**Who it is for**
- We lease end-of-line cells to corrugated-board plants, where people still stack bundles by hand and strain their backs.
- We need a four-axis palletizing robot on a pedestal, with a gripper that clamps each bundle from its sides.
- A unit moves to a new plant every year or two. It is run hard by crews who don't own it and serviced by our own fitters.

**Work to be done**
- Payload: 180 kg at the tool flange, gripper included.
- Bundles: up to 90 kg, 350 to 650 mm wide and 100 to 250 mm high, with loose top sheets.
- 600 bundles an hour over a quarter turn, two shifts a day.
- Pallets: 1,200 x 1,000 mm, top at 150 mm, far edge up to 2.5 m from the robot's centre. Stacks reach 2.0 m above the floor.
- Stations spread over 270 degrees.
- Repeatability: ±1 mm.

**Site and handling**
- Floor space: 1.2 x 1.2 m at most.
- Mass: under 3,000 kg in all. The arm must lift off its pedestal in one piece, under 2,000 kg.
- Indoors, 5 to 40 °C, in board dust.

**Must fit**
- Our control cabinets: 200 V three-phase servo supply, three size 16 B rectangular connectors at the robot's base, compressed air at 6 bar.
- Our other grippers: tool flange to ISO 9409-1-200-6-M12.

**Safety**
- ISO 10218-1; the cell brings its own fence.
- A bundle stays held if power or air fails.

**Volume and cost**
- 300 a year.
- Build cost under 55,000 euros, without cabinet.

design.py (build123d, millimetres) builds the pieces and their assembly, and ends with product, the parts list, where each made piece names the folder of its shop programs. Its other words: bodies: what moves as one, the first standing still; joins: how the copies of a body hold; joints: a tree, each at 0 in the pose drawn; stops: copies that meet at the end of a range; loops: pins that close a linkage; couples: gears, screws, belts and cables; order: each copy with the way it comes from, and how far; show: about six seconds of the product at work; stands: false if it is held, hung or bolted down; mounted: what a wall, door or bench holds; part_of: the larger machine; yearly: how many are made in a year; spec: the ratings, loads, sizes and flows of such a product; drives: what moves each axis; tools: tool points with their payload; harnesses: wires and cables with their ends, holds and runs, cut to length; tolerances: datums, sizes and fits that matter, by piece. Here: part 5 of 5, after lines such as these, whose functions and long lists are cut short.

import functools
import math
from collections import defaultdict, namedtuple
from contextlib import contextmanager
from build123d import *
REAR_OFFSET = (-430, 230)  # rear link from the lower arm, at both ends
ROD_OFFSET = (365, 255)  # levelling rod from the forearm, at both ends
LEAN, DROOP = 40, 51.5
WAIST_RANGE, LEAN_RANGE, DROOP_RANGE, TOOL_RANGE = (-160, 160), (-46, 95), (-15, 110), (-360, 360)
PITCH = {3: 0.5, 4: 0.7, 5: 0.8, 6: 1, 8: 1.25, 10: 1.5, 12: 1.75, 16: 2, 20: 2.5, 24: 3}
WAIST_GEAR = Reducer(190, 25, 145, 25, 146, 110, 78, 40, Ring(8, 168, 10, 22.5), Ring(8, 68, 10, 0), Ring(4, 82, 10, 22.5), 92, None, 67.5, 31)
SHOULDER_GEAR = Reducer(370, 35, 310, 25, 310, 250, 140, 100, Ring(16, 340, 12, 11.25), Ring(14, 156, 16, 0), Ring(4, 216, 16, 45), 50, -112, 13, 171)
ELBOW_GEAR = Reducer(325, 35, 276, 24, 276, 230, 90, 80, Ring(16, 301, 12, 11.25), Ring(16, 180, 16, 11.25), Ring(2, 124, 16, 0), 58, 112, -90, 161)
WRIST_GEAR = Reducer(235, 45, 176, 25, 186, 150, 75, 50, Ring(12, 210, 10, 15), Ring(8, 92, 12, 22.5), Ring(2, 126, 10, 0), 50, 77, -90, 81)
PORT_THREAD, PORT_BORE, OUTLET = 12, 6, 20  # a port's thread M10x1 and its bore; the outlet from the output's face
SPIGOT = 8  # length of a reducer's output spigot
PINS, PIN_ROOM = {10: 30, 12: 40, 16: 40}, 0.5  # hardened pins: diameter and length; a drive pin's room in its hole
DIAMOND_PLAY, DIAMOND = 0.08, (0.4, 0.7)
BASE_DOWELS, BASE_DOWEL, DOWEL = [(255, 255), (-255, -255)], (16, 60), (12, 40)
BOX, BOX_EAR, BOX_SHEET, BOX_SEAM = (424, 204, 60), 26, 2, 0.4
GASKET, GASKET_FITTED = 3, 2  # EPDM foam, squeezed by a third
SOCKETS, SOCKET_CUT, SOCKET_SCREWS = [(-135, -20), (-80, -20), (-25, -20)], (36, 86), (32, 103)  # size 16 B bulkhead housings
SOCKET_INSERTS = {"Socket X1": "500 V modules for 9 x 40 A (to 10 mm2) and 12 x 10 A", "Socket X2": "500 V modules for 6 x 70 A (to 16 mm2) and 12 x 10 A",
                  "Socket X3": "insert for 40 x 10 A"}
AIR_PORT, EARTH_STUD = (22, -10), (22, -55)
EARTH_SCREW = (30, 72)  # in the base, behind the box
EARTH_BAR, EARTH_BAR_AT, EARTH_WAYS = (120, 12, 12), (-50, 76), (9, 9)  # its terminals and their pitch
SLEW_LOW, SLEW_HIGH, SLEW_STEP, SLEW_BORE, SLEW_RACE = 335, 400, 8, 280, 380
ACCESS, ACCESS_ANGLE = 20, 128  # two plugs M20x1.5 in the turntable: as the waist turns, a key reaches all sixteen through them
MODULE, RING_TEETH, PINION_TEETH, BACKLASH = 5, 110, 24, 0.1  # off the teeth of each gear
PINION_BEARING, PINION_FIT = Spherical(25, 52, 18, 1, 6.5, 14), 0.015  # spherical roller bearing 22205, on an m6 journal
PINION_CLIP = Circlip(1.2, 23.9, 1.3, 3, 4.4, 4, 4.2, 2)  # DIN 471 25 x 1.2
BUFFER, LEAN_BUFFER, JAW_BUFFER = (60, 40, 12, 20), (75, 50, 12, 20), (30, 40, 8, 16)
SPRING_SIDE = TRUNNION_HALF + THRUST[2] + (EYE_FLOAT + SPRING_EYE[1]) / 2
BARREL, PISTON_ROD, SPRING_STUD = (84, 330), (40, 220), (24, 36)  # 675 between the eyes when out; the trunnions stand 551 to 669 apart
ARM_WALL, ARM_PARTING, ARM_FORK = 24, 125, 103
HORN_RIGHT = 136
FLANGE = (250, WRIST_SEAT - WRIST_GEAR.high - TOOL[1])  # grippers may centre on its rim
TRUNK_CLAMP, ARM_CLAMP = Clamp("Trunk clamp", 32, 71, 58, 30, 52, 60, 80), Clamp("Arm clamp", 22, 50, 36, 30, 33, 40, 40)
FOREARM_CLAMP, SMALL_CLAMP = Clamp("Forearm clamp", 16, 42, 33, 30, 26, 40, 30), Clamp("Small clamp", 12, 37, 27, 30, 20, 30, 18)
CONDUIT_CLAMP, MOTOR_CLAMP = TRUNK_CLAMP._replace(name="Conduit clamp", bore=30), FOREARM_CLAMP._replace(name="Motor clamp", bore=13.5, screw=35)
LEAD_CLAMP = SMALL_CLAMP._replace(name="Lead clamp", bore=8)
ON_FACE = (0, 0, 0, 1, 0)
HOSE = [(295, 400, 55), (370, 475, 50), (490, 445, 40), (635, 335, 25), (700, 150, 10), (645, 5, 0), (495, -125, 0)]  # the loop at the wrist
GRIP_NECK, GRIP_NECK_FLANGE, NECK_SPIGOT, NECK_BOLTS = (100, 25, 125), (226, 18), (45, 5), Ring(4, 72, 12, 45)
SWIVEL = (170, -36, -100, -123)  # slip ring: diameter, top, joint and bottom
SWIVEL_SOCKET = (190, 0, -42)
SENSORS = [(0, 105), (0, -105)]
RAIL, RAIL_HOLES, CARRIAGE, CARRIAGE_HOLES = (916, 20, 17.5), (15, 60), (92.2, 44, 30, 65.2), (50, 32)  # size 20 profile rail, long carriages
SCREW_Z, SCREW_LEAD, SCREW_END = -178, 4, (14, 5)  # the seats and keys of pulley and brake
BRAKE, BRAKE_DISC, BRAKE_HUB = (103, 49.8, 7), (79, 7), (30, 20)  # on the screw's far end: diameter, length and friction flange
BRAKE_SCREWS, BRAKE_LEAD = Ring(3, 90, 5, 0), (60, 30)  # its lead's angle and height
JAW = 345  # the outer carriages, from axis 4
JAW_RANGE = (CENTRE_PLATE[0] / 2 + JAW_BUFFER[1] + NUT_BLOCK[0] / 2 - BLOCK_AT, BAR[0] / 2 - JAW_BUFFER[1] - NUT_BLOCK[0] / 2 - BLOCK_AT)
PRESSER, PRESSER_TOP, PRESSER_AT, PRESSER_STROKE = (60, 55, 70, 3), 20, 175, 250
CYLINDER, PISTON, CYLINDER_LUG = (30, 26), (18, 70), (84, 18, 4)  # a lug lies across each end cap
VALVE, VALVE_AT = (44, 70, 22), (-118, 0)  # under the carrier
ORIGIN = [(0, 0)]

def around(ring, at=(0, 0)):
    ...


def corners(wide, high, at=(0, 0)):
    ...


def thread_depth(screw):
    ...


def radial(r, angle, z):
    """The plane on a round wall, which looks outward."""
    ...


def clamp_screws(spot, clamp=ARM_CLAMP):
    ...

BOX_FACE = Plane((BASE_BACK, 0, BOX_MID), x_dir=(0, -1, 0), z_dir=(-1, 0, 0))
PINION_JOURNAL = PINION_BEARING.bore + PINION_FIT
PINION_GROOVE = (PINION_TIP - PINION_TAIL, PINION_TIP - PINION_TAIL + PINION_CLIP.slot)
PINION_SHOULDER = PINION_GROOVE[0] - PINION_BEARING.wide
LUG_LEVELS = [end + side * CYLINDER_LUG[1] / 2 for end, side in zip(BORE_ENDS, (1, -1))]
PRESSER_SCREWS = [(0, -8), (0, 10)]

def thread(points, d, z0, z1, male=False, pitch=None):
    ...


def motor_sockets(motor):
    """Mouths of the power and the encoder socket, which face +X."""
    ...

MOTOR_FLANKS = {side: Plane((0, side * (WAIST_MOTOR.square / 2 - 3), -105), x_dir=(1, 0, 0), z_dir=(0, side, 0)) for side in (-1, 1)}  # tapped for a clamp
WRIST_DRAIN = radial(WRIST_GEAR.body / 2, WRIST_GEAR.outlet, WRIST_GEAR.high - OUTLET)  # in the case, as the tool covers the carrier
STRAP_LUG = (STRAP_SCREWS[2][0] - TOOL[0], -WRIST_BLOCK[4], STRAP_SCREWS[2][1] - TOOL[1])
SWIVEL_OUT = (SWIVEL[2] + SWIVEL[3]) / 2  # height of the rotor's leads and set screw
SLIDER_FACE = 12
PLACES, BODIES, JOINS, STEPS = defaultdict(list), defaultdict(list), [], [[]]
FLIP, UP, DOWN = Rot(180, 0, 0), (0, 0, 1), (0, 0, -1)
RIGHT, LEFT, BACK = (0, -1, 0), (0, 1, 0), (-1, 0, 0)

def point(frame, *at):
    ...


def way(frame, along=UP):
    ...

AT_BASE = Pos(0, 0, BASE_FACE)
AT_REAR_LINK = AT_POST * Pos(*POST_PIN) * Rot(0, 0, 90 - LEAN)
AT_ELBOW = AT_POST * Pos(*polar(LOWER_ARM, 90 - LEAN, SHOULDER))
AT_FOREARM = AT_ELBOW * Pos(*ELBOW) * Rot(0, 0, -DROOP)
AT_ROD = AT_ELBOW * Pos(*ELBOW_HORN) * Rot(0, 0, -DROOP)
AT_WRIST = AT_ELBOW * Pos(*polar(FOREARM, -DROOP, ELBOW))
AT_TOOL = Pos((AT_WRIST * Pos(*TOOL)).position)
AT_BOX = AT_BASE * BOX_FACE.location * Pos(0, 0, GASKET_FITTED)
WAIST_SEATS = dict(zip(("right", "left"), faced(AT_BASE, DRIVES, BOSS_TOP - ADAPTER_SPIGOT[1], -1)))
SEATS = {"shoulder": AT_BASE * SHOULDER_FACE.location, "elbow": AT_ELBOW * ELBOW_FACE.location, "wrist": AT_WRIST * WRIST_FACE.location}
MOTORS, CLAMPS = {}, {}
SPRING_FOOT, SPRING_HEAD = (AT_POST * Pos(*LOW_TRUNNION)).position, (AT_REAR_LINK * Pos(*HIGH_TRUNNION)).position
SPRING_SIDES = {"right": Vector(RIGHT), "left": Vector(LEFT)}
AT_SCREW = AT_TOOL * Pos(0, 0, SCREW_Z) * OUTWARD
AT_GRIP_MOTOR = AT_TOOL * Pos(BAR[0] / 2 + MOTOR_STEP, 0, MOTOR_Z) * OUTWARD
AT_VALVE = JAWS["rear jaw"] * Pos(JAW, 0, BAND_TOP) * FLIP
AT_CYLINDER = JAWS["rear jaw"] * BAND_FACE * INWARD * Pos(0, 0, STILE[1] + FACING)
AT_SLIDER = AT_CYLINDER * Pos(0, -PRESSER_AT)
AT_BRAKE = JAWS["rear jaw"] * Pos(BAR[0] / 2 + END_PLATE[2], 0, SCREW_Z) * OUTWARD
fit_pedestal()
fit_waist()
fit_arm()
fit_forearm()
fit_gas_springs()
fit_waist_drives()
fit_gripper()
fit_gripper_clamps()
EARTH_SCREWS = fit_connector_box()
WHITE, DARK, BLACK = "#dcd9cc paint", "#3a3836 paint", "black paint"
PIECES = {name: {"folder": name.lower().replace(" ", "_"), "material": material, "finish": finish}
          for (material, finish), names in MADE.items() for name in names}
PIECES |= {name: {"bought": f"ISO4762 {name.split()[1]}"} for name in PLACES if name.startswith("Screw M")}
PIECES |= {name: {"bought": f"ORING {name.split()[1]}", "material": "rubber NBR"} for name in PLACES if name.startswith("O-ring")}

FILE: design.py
PIECES |= {name: {"bought": sold} for name, sold in {
    "Base dowel": "ISO2338 16x60", "Dowel": "ISO2338 12x40", "Set screw": "ISO4026 M8x20", "Earth nut": "ISO4032 M8", "Standoff": "STANDOFF M3x10",
    "Toe screw": "ISO10642 M5x16", "Presser screw": "ISO10642 M5x16",
    "Lap washer": "ISO7089 M16", "Neck washer": "ISO7089 M12", "Tube washer": "ISO7089 M6", "Motor washer": "ISO7089 M5", "Motor nut": "ISO4032 M5",
    "Middle bearing outer": "BEARING 6004", "Middle bearing inner": "BEARING 6004"}.items()}


def buy(sold, grams, finish="steel", material="steel", threads=None, **more):
    """One bought unit: grams and threads by the names of its parts."""
    for name, weight in grams.items():
        PIECES[name] = {"bought": sold, "grams": weight, "finish": finish, "material": material, **more}
        if name in (threads or {}):
            PIECES[name]["threads"] = threads[name]


def buy_reducer(name, gear, torque, kilos, finish="steel"):
    bolts, parts = gear.output_bolts, [f"{name} reducer {part}" for part in ("case", "output", "input")]
    threads = {parts[1]: thread(around(bolts), bolts.screw, gear.high, gear.high - thread_depth(bolts.screw))}
    if gear is WRIST_GEAR:
        threads[parts[0]] = cross_thread(10, *(point(WRIST_DRAIN.location, 0, 0, z) for z in (0, -PORT_THREAD)), pitch=1)
    else:
        threads[parts[1]] += thread(ORIGIN, 10, gear.high + SPIGOT, gear.high + SPIGOT - PORT_THREAD, pitch=1)
    buy(f"cycloidal reducer {torque} N m, {gear.ratio}:1, with main bearings, output seal and grease outlet",
        dict(zip(parts, [1000 * kg for kg in kilos])), finish, threads=threads)


def buy_motor(name, power, case, rotor):
    buy(f"AC servo motor 200 V {power}, with 24 V brake, absolute encoder and shaft seal", {f"{name} motor": case, f"{name} rotor": rotor}, BLACK)


def cross_thread(d, start, end, pitch=None):
    return [{"male": False, "d": d, "pitch": pitch or PITCH[d], "from": list(start), "to": list(end)}]


buy_motor("Waist", "4 kW, 25 N m, up to 3500 rpm", 16000, 6000)
buy_motor("Arm", "6 kW, 38 N m, up to 3500 rpm", 21000, 7500)
buy_motor("Wrist", "2.5 kW, 12 N m, up to 4500 rpm", 8000, 3000)
buy_motor("Grip", "1 kW, 3.18 N m, up to 6000 rpm", 3200, 1000)
PIECES["Waist motor"]["threads"] = [hole for flank in MOTOR_FLANKS.values() for at in clamp_screws(ON_FACE, MOTOR_CLAMP)
                                    for hole in cross_thread(6, *(point(flank.location, *at, z) for z in (0, -thread_depth(6))))]
buy_reducer("Waist", WAIST_GEAR, 1000, (6, 6.5, 0.6))
buy_reducer("Shoulder", SHOULDER_GEAR, 7000, (36, 62, 1))
buy_reducer("Elbow", ELBOW_GEAR, 4900, (19, 38, 0.7))
buy_reducer("Wrist", WRIST_GEAR, 1600, (9, 13, 0.3), WHITE)
buy("crossed roller slewing bearing 280 x 560 x 65, gear module 5, 110 teeth", {"Slewing ring": 23000, "Slewing gear": 52000})
buy("taper roller bearing 33211, 55 x 100 x 35", {"Link bearing cup": 360, "Link bearing cone": 810})
buy("taper roller bearing 32014, 70 x 110 x 25", {"Wrist bearing cup": 280, "Wrist bearing cone": 570})
buy("taper roller bearing 30206, 30 x 62 x 17.25", {"Rod bearing cup": 80, "Rod bearing cone": 150})
buy("spherical roller bearing 22205, 25 x 52 x 18, 49 kN", {"Pinion bearing outer": 74, "Pinion bearing inner": 140}, "ground steel", "bearing steel 100Cr6")
buy("shaft circlip DIN 471 25 x 1.2, groove 23.9 x 1.3", {"Pinion circlip": 1.8}, "blackened spring steel", "spring steel")
buy("ball bearing 6302-2RS, 15 x 42 x 13", {"Screw bearing outer": 50, "Screw bearing inner": 32})
buy("needle bearing NK 40/30, 40 x 50 x 30, with oil groove and hole", {"Needle bearing": 125})
buy("shaft seal G 40 x 50 x 4 NBR", {"Eye seal": 5}, "black rubber", "rubber NBR")
buy("spacer sleeve 6.4 x 9 x 10", {"Tube spacer": 2.5}, "zinc steel")
buy("thrust washer 40 x 60 x 3, bronze with graphite", {"Thrust washer": 38}, "bronze", "bronze")
buy("hardened dowel pin ISO 8734 10 x 30", {"Drive pin 10": 18})
buy("hardened dowel pin ISO 8734 16 x 40", {"Drive pin 16": 62})
for name, (d, long), grams in (("Diamond pin 10", (10, PINS[10]), 15), ("Diamond pin 12", DOWEL, 29), ("Diamond pin 16", (16, PINS[16]), 51),
                               ("Base diamond pin", BASE_DOWEL, 75)):
    buy(f"hardened diamond locating pin {d} m6 x {long}, head {d - DIAMOND_PLAY:g}", {name: grams})
buy("shaft seal 500 x 530 x 15 NBR", {"Waist seal": 600}, "black rubber", "rubber NBR")
buy("shaft seal 70 x 100 x 10 NBR", {"Link seal": 55}, "black rubber", "rubber NBR")
buy("shaft seal 80 x 110 x 10 NBR", {"Wrist seal": 62}, "black rubber", "rubber NBR")
buy("shaft seal 40 x 62 x 7 NBR", {"Rod seal": 18}, "black rubber", "rubber NBR")
buy("nitrogen gas spring, balancer 84 x 40, stroke 135, 15 kN, with charging valve", {"Gas spring barrel": 6500, "Gas spring rod": 3300}, BLACK,
    threads=dict.fromkeys(("Gas spring barrel", "Gas spring rod"), thread(ORIGIN, SPRING_STUD[0], 0, -SPRING_STUD[1], True)))
buy("worm drive hose clip 80-100 x 12", {"Hose clip": 35}, "stainless steel")
buy("worm drive hose clip 25-40 x 12", {"Boot clip": 22}, "stainless steel")
buy("chemical anchor M20 with nut and washer", {"Anchor": 750}, "zinc steel", hosted=True)
for name, (d, high, stud, long), grams in (("Buffer", BUFFER, 210), ("Shoulder buffer", LEAN_BUFFER, 370), ("Jaw buffer", JAW_BUFFER, 52)):
    buy(f"polyurethane buffer {d} x {high}, 95 Shore A, stud M{stud}", {name: grams}, "black rubber", "TPU", {name: thread(ORIGIN, stud, 0, -long, True)})
buy("blind plug for a 60 hole", {"Window plug": 30}, "#dcd9cc plastic", "rubber EPDM")
buy("blind plug for a 32 hole", {"Hub plug": 12}, "#dcd9cc plastic", "rubber EPDM")
buy("grease nipple DIN 71412 A M10x1", {"Grease nipple": 7}, "zinc steel", threads={"Grease nipple": thread(ORIGIN, 10, 0, -5.5, True, 1)})
buy("screw plug DIN 908 M10x1", {"Drain plug": 7}, "zinc steel", threads={"Drain plug": thread(ORIGIN, 10, 0, -8, True, 1)})
buy("screw plug DIN 908 M20x1.5", {"Access plug": 43}, "zinc steel", threads={"Access plug": thread(ORIGIN, ACCESS, 0, -14, True, 1.5)})
buy("taper screw plug DIN 906 M10x1", {"Taper plug": 4}, "zinc steel", threads={"Taper plug": thread(ORIGIN, 10, 0, -8, True, 1)})
buy("flat sealing ring DIN 7603 10 x 14 x 1", {"Plug ring": 0.6}, "copper", "copper")
buy("flat sealing ring DIN 7603 20 x 24 x 1.5", {"Access ring": 1.8}, "copper", "copper")
buy("shim ring DIN 988 28 x 40 x 1", {"Link shim": 5})
buy("shim ring DIN 988 56 x 70 x 1", {"Wrist shim": 11})
buy("shim ring DIN 988 22 x 30 x 1", {"Rod shim": 2.6})
buy("shim ring DIN 988 15 x 21 x 1", {"End shim": 1.3})
for clamp in (TRUNK_CLAMP, CONDUIT_CLAMP, ARM_CLAMP, FOREARM_CLAMP, MOTOR_CLAMP, SMALL_CLAMP, LEAD_CLAMP):
    buy(f"pipe clamp DIN 3015-1, {clamp.bore} mm", {clamp.name: clamp.grams}, "black plastic", "PP")
for name, insert in SOCKET_INSERTS.items():
    buy(f"heavy-duty socket 16 B, bulkhead housing, leading earth contact, {insert}", {name: 260}, "grey paint", "aluminium",
        {name: thread(corners(*SOCKET_SCREWS), 4, 0, 6)})
buy("earth bar, 9 screw terminals to 16 mm2", {"Earth bar": 130}, "brass", "brass")
buy("push-in bulkhead union M14x1.5 for 6 mm hose", {"Air union": 30}, "nickel", "brass", {"Air union": thread(ORIGIN, 14, 0, -18, True, 1.5)})
buy("panel nut M14x1.5", {"Union nut": 6}, "nickel", "brass", {"Union nut": thread(ORIGIN, 14, 0, 5, pitch=1.5)})
buy("through-bore slip ring 100 mm, 6 power circuits 250 V 10 A, 13 screened signal circuits, one air passage, hybrid socket M40",
    {"Slip ring stator": 2600, "Slip ring rotor": 1200}, BLACK, "aluminium",
    {"Slip ring stator": cross_thread(6, STRAP_LUG, Vector(STRAP_LUG) - (0, thread_depth(6), 0)),
     "Slip ring rotor": cross_thread(8, (0, 15 - SWIVEL[0] / 2, SWIVEL_OUT), (0, -GRIP_NECK[0] / 2, SWIVEL_OUT))})
buy("profile rail 20 x 916 with four long carriages, greased from the side", {"Rail": 2020, "Carriage": 390},
    threads={"Carriage": thread(corners(*CARRIAGE_HOLES), 5, CARRIAGE[2], CARRIAGE[2] - 6)})
buy("ball screw 20 x 4, right and left hand, with two flange nuts", {"Ball screw": 2250, "Ball nut": 300})
buy("spring-applied brake 8 N m, 24 V 25 W, bore 14, 103 x 49.8, with friction flange", {"Screw brake": 1760, "Screw brake disc": 144}, BLACK)
buy("timing pulley HTD 5M, 24 teeth, bore 19 with keyway", {"Pulley": 45}, "aluminium", "aluminium")
buy("timing pulley HTD 5M, 48 teeth, bore 14 with keyway", {"Screw pulley": 230}, "aluminium", "aluminium")
buy("parallel key DIN 6885 A 5 x 5 x 16", {"Key": 3})
buy("timing belt HTD 400-5M-15", {"Timing belt": 24}, "black rubber", "rubber CR")
buy("rodless air cylinder 18 x 250, 6 bar, both ports at one end, with mounting lugs", {"Presser cylinder": 540, "Presser slider": 90}, "aluminium", "aluminium",
    {"Presser slider": thread(PRESSER_SCREWS, 5, SLIDER_FACE, SLIDER_FACE - 11)})
buy("solenoid valve 5/2 on a sub-base with push-in ports and silencers, 24 V 2 W", {"Valve": 150}, "black plastic", "aluminium")
buy("photoelectric sensor M18, 24 V, with lead", {"Bundle sensor": 60}, "nickel", "brass", {"Bundle sensor": thread(ORIGIN, 18, 0, -36, True, 1)})


# ---- Motion
def hinge(name, on, moves, frame, axis=LEFT, span=None, drawn=0):
    return {"name": name, "type": "hinge", "on": on, "moves": moves, "at": point(frame), "axis": list(axis),
            **({"range": [end - drawn for end in span]} if span else {})}


def slide(*joint):
    return hinge(*joint) | {"type": "slide"}


def loop(a, b, frame):
    return {"between": [a, b], "at": point(frame), "axis": list(LEFT)}


def reduces(follows, drive, name, gear, copy=1):
    return {"follows": follows, "drive": drive, "ratio": gear.ratio, "unit": True,
            "between": [f"{name} reducer input-{copy}", f"{name} reducer output-{copy}"]}

JOINTS = [
    hinge("waist", "base", "turntable", AT_BASE * Pos(0, 0, SLEW_HIGH), UP, WAIST_RANGE),
    # Axes 2 and 3 also limit each other: the controller keeps the forearm 25 degrees off the lower arm, and the tool off pedestal and floor
    hinge("shoulder", "turntable", "lower arm", SEATS["shoulder"], LEFT, LEAN_RANGE, LEAN) | {"after": {"elbow": -35}},
    hinge("rear pivot", "turntable", "rear link", AT_REAR_LINK),
    hinge("top pivot", "lower arm", "elbow", AT_ELBOW * Pos(0, 0, ARM_FORK)),
    hinge("elbow", "elbow", "forearm", SEATS["elbow"], LEFT, DROOP_RANGE, DROOP) | {"after": {"shoulder": 30}},
    hinge("rod pivot", "elbow", "rod", AT_ROD * Pos(0, 0, HORN_RIGHT)),
    hinge("wrist pivot", "forearm", "wrist", AT_WRIST),
    hinge("flange", "wrist", "flange", AT_TOOL, UP, TOOL_RANGE),
    hinge("shoulder rotor", "turntable", "shoulder rotor", SEATS["shoulder"]),
    hinge("elbow rotor", "elbow", "elbow rotor", SEATS["elbow"]),
    hinge("wrist rotor", "wrist", "wrist rotor", SEATS["wrist"], UP),
    slide("grip", "flange", "front jaw", AT_SCREW * Pos(0, 0, JAW), way(AT_SCREW), JAW_RANGE, JAW),
    slide("rear jaw", "flange", "rear jaw", AT_SCREW * Pos(0, 0, -JAW), way(AT_SCREW, DOWN)),
    hinge("grip screw", "flange", "grip screw", AT_SCREW, way(AT_SCREW)),
    hinge("grip rotor", "flange", "grip rotor", AT_GRIP_MOTOR, way(AT_SCREW)),
    slide("presser", "rear jaw", "presser", AT_SLIDER, DOWN, (0, PRESSER_STROKE)),
]
LOOPS = [loop("rear link", "elbow", AT_ELBOW * Pos(*REAR_OFFSET)), loop("rod", "wrist", AT_WRIST * Pos(*ROD_OFFSET, HORN_RIGHT))]
COUPLES = [
    reduces("shoulder rotor", "shoulder", "Shoulder", SHOULDER_GEAR),
    reduces("elbow rotor", "elbow", "Elbow", ELBOW_GEAR),
    reduces("wrist rotor", "flange", "Wrist", WRIST_GEAR),
    {"follows": "grip screw", "drive": "grip", "ratio": -360 / SCREW_LEAD, "between": ["Ball screw-1", "Ball nut-1"], "unit": True},
    {"follows": "rear jaw", "drive": "grip screw", "ratio": -SCREW_LEAD / 360, "between": ["Ball nut-2", "Ball screw-1"], "unit": True},
    {"follows": "grip rotor", "drive": "grip screw", "between": ["Pulley-1", "Screw pulley-1"], "belt": "Timing belt-1"},
]
for copy, (side, out) in enumerate(SPRING_SIDES.items(), 1):
    foot, head, stretch = Pos(SPRING_FOOT + out * SPRING_SIDE), Pos(SPRING_HEAD + out * SPRING_SIDE), SPRING_HEAD - SPRING_FOOT
    JOINTS += [hinge(f"{side} {part}", "turntable", f"{side} {part}", WAIST_SEATS[side], UP) for part in ("pinion", "waist rotor")]
    JOINTS += [hinge(f"{side} spring pivot", "turntable", f"{side} spring rod", foot),
               slide(f"{side} spring", f"{side} spring rod", f"{side} spring barrel", foot, stretch.normalized())]
    LOOPS.append(loop(f"{side} spring barrel", "rear link", head))
    COUPLES += [{"follows": f"{side} pinion", "drive": "waist", "ratio": RING_TEETH / PINION_TEETH, "between": [f"Waist pinion-{copy}", "Slewing gear-1"]},
                reduces(f"{side} waist rotor", f"{side} pinion", "Waist", WAIST_GEAR, copy)]


def drive(joint, motor, rated, peak, speed, copy=1):
    return {"joint": joint, "by": [f"{motor} motor-{copy}", f"{motor} rotor-{copy}"], "rated": rated, "peak": peak, "speed": speed, "brake": True}


# ---- Wiring. The controller stands in a cabinet of its own, with the mains breaker; its stop buttons cut the drives and drop the brakes.
# 200 V, six servo amplifiers: socket X1 to both waist motors and the wrist motor, X2 to the shoulder, elbow and grip motors.
# Earth: the leading contacts of X1 and X2, the bar in the base, one wire to each motor. A strap joins the box.
# 24 V 7 A, brake outputs: a pair beside each motor's phases. The grip motor's pair also opens the brake on the ball screw, from the slip ring.
# 5 V 1.5 A: X3, fuse F1 of the encoder board, J1 to J6, the encoders. A 3.6 V cell on the board keeps their count.
# 24 V 0.5 A, controller I/O: X3, J7, slip ring, presser valve and both bundle sensors.
# Screens: each goes on by its drain wire through plugs and slip ring to the board, whose standoffs earth it, and through X3 to the controller.
# Air at 6 bar: union on the box, hose in the arm's harness, slip ring, presser valve, both ports at one end of the presser's cylinder.
Feed = namedtuple("Feed", "rotor phases brake plug wire amps leaves")  # amps: at the motor's rated torque
FEEDS = {
    "1R": Feed("right waist rotor", "x1 power", "x1 small", "M40 6", 10, 26, (BACK, BACK)),
    "1L": Feed("left waist rotor", "x1 power", "x1 small", "M40 6", 10, 26, (BACK, BACK)),
    "2": Feed("shoulder rotor", "x2 power", "x2 small", "M40 6", 16, 40, (RIGHT, UP)),
    "3": Feed("elbow rotor", "x2 power", "x2 small", "M40 6", 16, 40, (BACK, BACK)),
    "4": Feed("wrist rotor", "x1 power", "x1 small", "M23 6", 4, 16, None),
    "G": Feed("grip rotor", "x2 small", "x2 small", "M17 6", 0.75, 6.4, None),
}
MODULES = {"x1 power": (9, 40, 10), "x1 small": (12, 10, 2.5), "x2 power": (6, 70, 16), "x2 small": (12, 10, 2.5), "x3": (40, 10, 2.5)}  # contacts, A, mm2
GRIPPER_NETS = ["+24V", "0V_IO", "VALVE", "SENSE1", "SENSE2"]
DATA_PAIRS = [[f"SD{axis}+", f"SD{axis}-", "SCREEN"] for axis in FEEDS]
BOARD_PLUGS = {f"J{k}": ["+5V", "0V", "BACKUP", "0V", *pair] for k, pair in enumerate(DATA_PAIRS, 1)}
BOARD_PLUGS["J7"] = [*GRIPPER_NETS, "SCREEN"]
SUPPLY_NETS = ["+5V_IN", "0V", *GRIPPER_NETS, "CELL_SENSE"]
BOARD_PLUGS["J8"] = SUPPLY_NETS + [net for pair in DATA_PAIRS for net in pair]
CORE_COLOURS = ["white", "brown", "green", "yellow", "grey", "pink"]  # DIN 47100


def wire_end(copy, by, frame, at, out, **more):
    return {"on": copy, "by": by, "at": point(frame, *at), "out": way(frame, out), **more}


def breakout(frame, at, along, body="base"):
    return {"at": point(frame, *at), "along": way(frame, along), "body": body}


def led(frame, *points):
    return [point(frame, *at) for at in points]


def motor_plugs(axis):
    feed = FEEDS[axis]
    copy, face, motor = MOTORS[feed.rotor]
    return {f"{kind}{axis}": wire_end(copy, plug, face, at, (1, 0, 0), keyed="numbered sleeves", **({"exit": list(leaves)} if leaves else {}))
            for kind, plug, at, leaves in zip(("motor", "encoder"), (feed.plug, "M12 8"), motor_sockets(motor), feed.leaves or (None, None))}


def motor_wires(axis, starts, end):
    """Three phases, earth and the brake's pair, from six contacts."""
    feed, coils = FEEDS[axis], 1.5 if end == "tool" else 1
    wires = [(f"{phase}{axis}", feed.wire, colour, feed.amps) for phase, colour in zip("UVW", ("red", "white", "black"))]
    wires += [("PE", feed.wire, "green-yellow", 0), (f"BRAKE{axis}+", 0.5, "orange", coils), (f"BRAKE{axis}-", 0.5, "blue", coils)]
    return [[net, start, f"{end}.{k}", f"{size} mm2 PTFE flex 600 V {colour}", amps] for k, (start, (net, size, colour, amps)) in enumerate(zip(starts, wires), 1)]


def signal_cable(nets, start, end, d=5, first=(1, 1)):
    """The last net is the screen's."""
    colours = [*CORE_COLOURS[:len(nets) - 1], "drain"]
    return {"kind": f"{len(nets) - 1}x0.25 screened robot cable, twisted pairs", "d": d, "from": start, "to": end,
            "cores": [[net, str(first[0] + k), str(first[1] + k), colour, 0.15] for k, (net, colour) in enumerate(zip(nets, colours))]}


def air_hose(start, end, d=6):
    return {"kind": f"PU hose {d}x{d * 2 / 3:.2g}", "d": d, "from": start, "to": end}


def socket_end(name, y=0):
    k, (contacts, amps, mm2) = int(name[1]), MODULES[name]
    copy, at = f"Socket X{k}-1", AT_BOX * Pos(SOCKETS[k - 1])
    return wire_end(copy, f"heavy-duty {contacts}", at, (0, y, BOX[2] - 18), DOWN, drawn=copy, amps=amps, mm2=mm2, keyed="coding pins")


def arm_harness():
    ends = {"air": wire_end("Air union-1", "fitting", AT_BOX, (*AIR_PORT, BOX[2] - 18), DOWN),
            "bar": wire_end("Earth bar-1", "ferrule", AT_BASE * BOX_FACE.location * Pos(EARTH_BAR_AT), (0, -EARTH_BAR[1] / 2, EARTH_BAR[2] / 2), (0, -1, 0),
                            row=way(AT_BOX, (1, 0, 0)), pitch=EARTH_WAYS[1]),
            # One hybrid plug carries the gripper's power, signals and air; its conduit adapter grips the loop's lower end
            "tool": wire_end("Slip ring stator-1", "M40 20", AT_TOOL, SWIVEL_SOCKET, UP, amps=10)}
    for k in (1, 2):
        ends |= {f"x{k} power": socket_end(f"x{k} power", 4), f"x{k} small": socket_end(f"x{k} small", -24),
                 f"x{k} earth": wire_end(f"Socket X{k}-1", "ferrule", AT_BOX * Pos(SOCKETS[k - 1]), (0, 32, BOX[2] - 18), DOWN)}
    ends |= {f"j{k}": {"board": "Encoder board-1", "ref": f"J{k}", "keyed": "numbered sleeves"} for k in range(1, 8)}
    taken = defaultdict(int)

    def contact(end):
        taken[end] += 1
        return f"{end}.{taken[end]}"

    wires = [["PE", f"x{k} earth.1", contact("bar"), f"{size} mm2 PTFE flex 600 V green-yellow"] for k, size in ((1, 10), (2, 16))]
    cables = [signal_cable(BOARD_PLUGS["J6"], "j6", "tool", first=(1, 7)), signal_cable(BOARD_PLUGS["J7"], "j7", "tool", first=(1, 14)), air_hose("air", "tool")]
    for k, (axis, feed) in enumerate(FEEDS.items(), 1):
        starts = [contact(end) for end in (*[feed.phases] * 3, "bar", *[feed.brake] * 2)]
        wires += motor_wires(axis, starts, "tool" if axis == "G" else f"motor{axis}")
        if axis != "G":
            ends |= motor_plugs(axis)
            cables.append(signal_cable(BOARD_PLUGS[f"J{k}"], f"j{k}", f"encoder{axis}"))
    holds = {name: clamp for name, clamp in CLAMPS.items() if not name.startswith(("near", "far", "jaw"))}
    holds |= {"box": breakout(AT_BASE, (-255, 58, 92), (0.6, -0.8, 0)), "board": breakout(AT_BASE, (-340, -60, 110), (0.3, 0.95, 0))}
    sleeved = [
        ["board", 240, *led(AT_BASE, (-335, 50, 115), (-305, 92, 105)), "box"], ["box", 76, "base1"],
        ["trunk1", 545, *led(AT_BASE, (-26, -15, 850), (-30, -75, 770), (-70, -170, 680)), "right1"], ["right1", 215, "motor1R"],
        ["trunk1", 470, *led(AT_BASE, (-35, 85, 840), (-45, 125, 770), (-80, 190, 685)), "left1"], ["left1", 215, "motor1L"],
        ["trunk1", 345, *led(AT_BASE, (15, 40, 840), (45, 70, 780)), "motor2"],
        ["trunk1", 790, *led(AT_BASE, (-26, 80, 850), (-35, 120, 770), (-110, 125, 650), (-265, 115, 575), (-312, 20, 595)), "post1"],
        ["post1", 840, *led(AT_BASE, (-330, -27, 900), (-290, -27, 1130)), "rear1", 375, "rear2", 275, "rear3",
         640, *led(AT_ELBOW, (-580, 330, 35), (-440, 370, 45)), "elbow1"],
        ["elbow1", 435, *led(AT_ELBOW, (-250, 395, 90), (-235, 380, 190)), "motor3"],
        ["elbow1", 480, *led(AT_ELBOW, (-218, 402, -25), (-205, 388, -190), (-160, 340, -268)), "stay1", 400, "forearm1",
         1220, *led(AT_FOREARM, (420, 78, -205), (600, 72, -150), (815, 64, -135), (940, 54, -148), (1040, 47, -182), (1140, 40, -202)), "forearm2",
         380, *led(AT_WRIST, (-15, -20, -205)), "wrist1"],
        ["wrist1", 250, *led(AT_WRIST, (265, 10, -220), (255, 70, -215)), "motor4"],
        ["wrist1", 460, *led(AT_WRIST, (290, 10, -185), (345, 45, -100), (342, 80, 5)), "hose1"],
    ]
    runs = [
        *({"via": via, "cover": "sleeve"} for via in sleeved),
        # Through the waist the wires lie loose in their sleeve: half a turn of slack in the base, then 600 along the axis. That is 145 degrees a metre
        # over the run and 270 at worst; no wire, cable or hose is over 6 mm thick, and so each bears 300
        {"via": ["base1", 1100, *led(AT_BASE, (-140, -115, 75), (-15, -150, 60), (70, -85, 70), (30, -10, 150), (0, 0, 300), (0, 0, 460)), "trunk1"],
         "cover": "sleeve"},
        {"via": ["hose1", 1270, *led(AT_WRIST, *HOSE), "tool"], "cover": "conduit 23"},
        *([f"j{k}", long, "board"] for k, long in enumerate((95, 120, 100, 120, 105, 130, 110), 1)), ["air", 195, "box"], ["bar", 195, "box"],
        *([f"x{k} {part}", long, "box"] for k, long in ((1, 200), (2, 175)) for part in ("power", "small", "earth")),
        ["right1", 215, "encoder1R"], ["left1", 215, "encoder1L"], ["trunk1", 480, *led(AT_BASE, (10, 100, 860), (110, 185, 870), (172, 255, 850)), "encoder2"],
        ["elbow1", 495, *led(AT_ELBOW, (-252, 395, 90), (-235, 385, 220)), "encoder3"],
        ["wrist1", 325, *led(AT_WRIST, (285, 40, -205), (255, 125, -170)), "encoder4"],
    ]
    return {"name": "Arm", "after": "Earth bar-1", "ends": ends, "holds": holds, "runs": runs, "wires": wires, "cables": cables}


def link_harness():
    firsts = range(len(SUPPLY_NETS) + 1, len(BOARD_PLUGS["J8"]), 3)
    return {"name": "Signal link", "after": "Encoder board-1", "ends": {"x3": socket_end("x3"), "j8": {"board": "Encoder board-1", "ref": "J8"}},
            "runs": [["x3", 135, "j8"]], "cables": [signal_cable(pair, "x3", "j8", 3.5, (k, k)) for k, pair in zip(firsts, DATA_PAIRS)],
            "wires": [[net, f"x3.{k}", f"j8.{k}", f"0.25 mm2 {CORE_COLOURS[k % 6]}", 0.9 if k < 3 else 0.1] for k, net in enumerate(SUPPLY_NETS, 1)]}


def earth_strap():
    base, box = EARTH_SCREWS
    return {"name": "Earth strap", "after": base, "wires": [["PE", "base.1", "box.1", "10 mm2 flex green-yellow"]],
            "ends": {"base": wire_end(base, "ring M8", AT_BOX, (*EARTH_SCREW, -GASKET_FITTED), (0, -1, 0), row=way(AT_BOX)),
                     "box": wire_end(box, "ring M8", AT_BOX, (*EARTH_STUD, BOX[2] - BOX_SHEET), (0.6, 0.8, 0), row=way(AT_BOX, DOWN))},
            "runs": [["base", 160, *led(AT_BOX, (34, 20, 10), (44, -20, 42)), "box"]]}


def ring_lead(angle, by="lead"):
    return wire_end("Slip ring rotor-1", by, AT_TOOL * Rot(0, 0, angle), (SWIVEL[0] / 2 - 15, 0, SWIVEL_OUT), (1, 0, 0))


def gripper_harnesses():
    valve, cylinder, laid = AT_VALVE * Pos(VALVE_AT), AT_CYLINDER * Pos(0, LUG_LEVELS[0], CYLINDER_LUG[2]), "Neck washer-1"
    yield {"name": "Grip motor", "after": laid, "ends": {"power": ring_lead(20), "data": ring_lead(36), **motor_plugs("G")},
           "holds": {"far1": CLAMPS["far1"], "pair": breakout(AT_TOOL, (125, 66, SWIVEL_OUT - 3), (0.88, 0.47, 0), "flange")},
           "runs": [["power", 80, "pair"], ["data", 76, "pair"], {"via": ["pair", 280, "far1"], "cover": "sleeve"},
                    {"via": ["far1", 305, *led(AT_TOOL, (450, 165, -104), (395, 205, -72)), "motorG"], "cover": "sleeve"},
                    ["far1", 395, *led(AT_TOOL, (465, 160, -70), (375, 185, -35), (300, 140, -60)), "encoderG"]],
           "wires": motor_wires("G", [f"power.{k}" for k in range(1, 7)], "motorG"), "cables": [signal_cable(BOARD_PLUGS["J6"], "data", "encoderG")]}
    coil, inlet = (wire_end("Valve-1", by, valve, (x, -VALVE[1] / 2, VALVE[2] / 2), (0, -1, 0)) for by, x in (("lead", 6), ("fitting", -10)))
    brake = wire_end("Screw brake-1", "lead", AT_BRAKE * radial(BRAKE[0] / 2, *BRAKE_LEAD).location, (0, 0, 0), UP)
    release = {"kind": "2x0.5 cable", "d": 4.5, "from": "release", "to": "brake",
               "cores": [["BRAKEG+", "1", "1", "brown", 1.1], ["BRAKEG-", "2", "2", "blue", 1.1]]}
    yield {"name": "Valve", "after": laid,
           "ends": {"release": ring_lead(184, "spring"), "ring": ring_lead(200, "spring"), "air": ring_lead(216, "fitting"),
                    "brake": brake, "coil": coil, "inlet": inlet},
           "holds": {name: CLAMPS[name] for name in ("near1", "jaw1")} | {"pair": breakout(AT_TOOL, (-125, -66, SWIVEL_OUT - 3), (-0.88, -0.47, 0), "flange")},
           "runs": [["release", 87, "pair"], ["ring", 75, "pair"], ["air", 76, "pair"], ["jaw1", 200, "coil"], ["jaw1", 215, "inlet"],
                    {"via": ["pair", 280, "near1", 495, *led(AT_TOOL, (-475, -152, -112), (-565, -160, -180)), "jaw1"], "cover": "spiral"},
                    ["near1", 225, *led(AT_TOOL, (-450, -125, -98), (-505, -60, -88)), "brake"]],
           "cables": [signal_cable(["VALVE", "0V_IO", "SCREEN"], "ring", "coil", 4), air_hose("air", "inlet"), release]}
    for k, y in enumerate((-10, 10), 1):
        yield {"name": f"Presser hose {k}", "runs": [["valve", 170, "port"]], "cables": [air_hose("valve", "port", 4)],
               "ends": {"valve": wire_end("Valve-1", "fitting", valve, (0, y, VALVE[2]), UP),
                        "port": wire_end("Presser cylinder-1", "fitting", cylinder, (y, 0, 0), UP)}}
    for k, (x, y) in enumerate(SENSORS, 1):
        angle = math.degrees(math.atan2(y, x))
        lead = wire_end(f"Bundle sensor-{k}", "lead", AT_TOOL * Pos(x, y, SWIVEL_OUT) * Rot(0, 0, angle + 90), (12.5, 0, 0), (1, 0, 0))
        yield {"name": f"Sensor {k}", "ends": {"ring": ring_lead(angle + 65, "spring"), "sensor": lead}, "runs": [["ring", 130, "sensor"]],
               "cables": [signal_cable(["+24V", "0V_IO", f"SENSE{k}", "SCREEN"], "ring", "sensor", 4)]}


HARNESSES = [arm_harness(), link_harness(), earth_strap(), *gripper_harnesses()]

product = {
    "name": "Four-axis palletizing robot with side-clamp gripper",
    "yearly": 300,
    "pieces": PIECES,
    "bodies": dict(BODIES),
    "joins": JOINS,
    "joints": JOINTS,
    "loops": LOOPS,
    "couples": COUPLES,
    "stops": [
        {"joint": "grip", "at": JAW_RANGE[0] - JAW, "between": ["Nut block-1", "Jaw buffer-1"]},
        {"joint": "grip", "at": JAW_RANGE[1] - JAW, "between": ["Nut block-1", "Jaw buffer-3"]},
        *({"joint": "presser", "at": at, "between": ["Presser slider-1", "Presser cylinder-1"]} for at in (0, PRESSER_STROKE)),
    ],
    "drives": [
        # Both waist motors give this together; one is named, simplified. Their amplifiers run in tandem with opposed biases of 3 N m,
        # so the pinions lie on opposite flanks and the mesh has no play at rest or at a reversal; the brakes are set under this bias.
        drive("waist", "Waist", 5500, 14000, 130),
        drive("shoulder", "Arm", 5500, 16700, 120),  # at full reach and load the gas springs take 4,200 of 7,550 N m; the drive holds 3,700 at most
        drive("elbow", "Arm", 4900, 12200, 125, 2),
        drive("flange", "Wrist", 820, 2400, 330),
        # On each jaw, through the 2:1 belt; the amplifier limits the peak. Clamped with 4,200 N, the pads hold 5,040 N; a bundle of 105 kg pulls with
        # 2,380 N, by its weight and in the hardest stop from the fastest swing. The arm moves only once both brakes are set, so no stop, loss of power
        # or broken belt eases the clamp: it turns the screw with 4.8 N m, against the 8 N m of the screw's own brake.
        drive("grip", "Grip", 4490, 5000, 200),
        {"joint": "presser", "by": ["Presser cylinder-1", "Presser slider-1"], "rated": 130, "peak": 150, "speed": 500},
    ],
    "tools": [{"on": "Tool flange-1", "at": point(AT_TOOL), "payload_kg": 180}],
    "tolerances": {
        "together": [["Gripper neck", "Centre plate"]],  # their four dowels share the torque, so all are round
        # The journal is drawn at the middle of m6; the groove is to DIN 471
        "Waist pinion": {"features": [{"at": [PINION_JOURNAL / 2, 0, PINION_SHOULDER + PINION_BEARING.wide / 2], "size": "js6"},
                                      {"at": [PINION_CLIP.groove / 2, 0, sum(PINION_GROOVE) / 2], "size": "h12"}]},
        "Tool flange": {"features": [{"at": [FLANGE[0] / 2, 0, 13], "size": "h8"}]},  # the rim, to ISO 9409-1
    },
    "harnesses": HARNESSES,
    "order": STEPS[0],
    "show": [
        {"move": {"shoulder": 8, "elbow": 10, "grip": 45}, "seconds": 0.9},
        {"move": {"grip": -70, "presser": 140}, "seconds": 0.9},
        {"move": {"shoulder": -30, "elbow": -35}, "seconds": 1.1},
        {"move": {"waist": -90, "flange": 90}, "seconds": 1.3},
        {"move": {"shoulder": 25, "elbow": 12}, "seconds": 1.1},
        {"move": {"grip": 20, "presser": 0}, "seconds": 0.7},
        {"move": {"waist": 0, "shoulder": 0, "elbow": 0, "flange": 0, "grip": 0}, "seconds": 1.5},
    ],
    "stands": False,
    "mounted": [copy for copy in BODIES["base"] if copy.startswith(("Plinth beam", "Anchor"))],
    "part_of": "palletizing cell",  # the cell's fence and gate switch keep people off the links and jaws
    "spec": {"grams": 2580000},  # arm 1,600 kg; pedestal 905 kg and gripper 78 kg are estimates
}
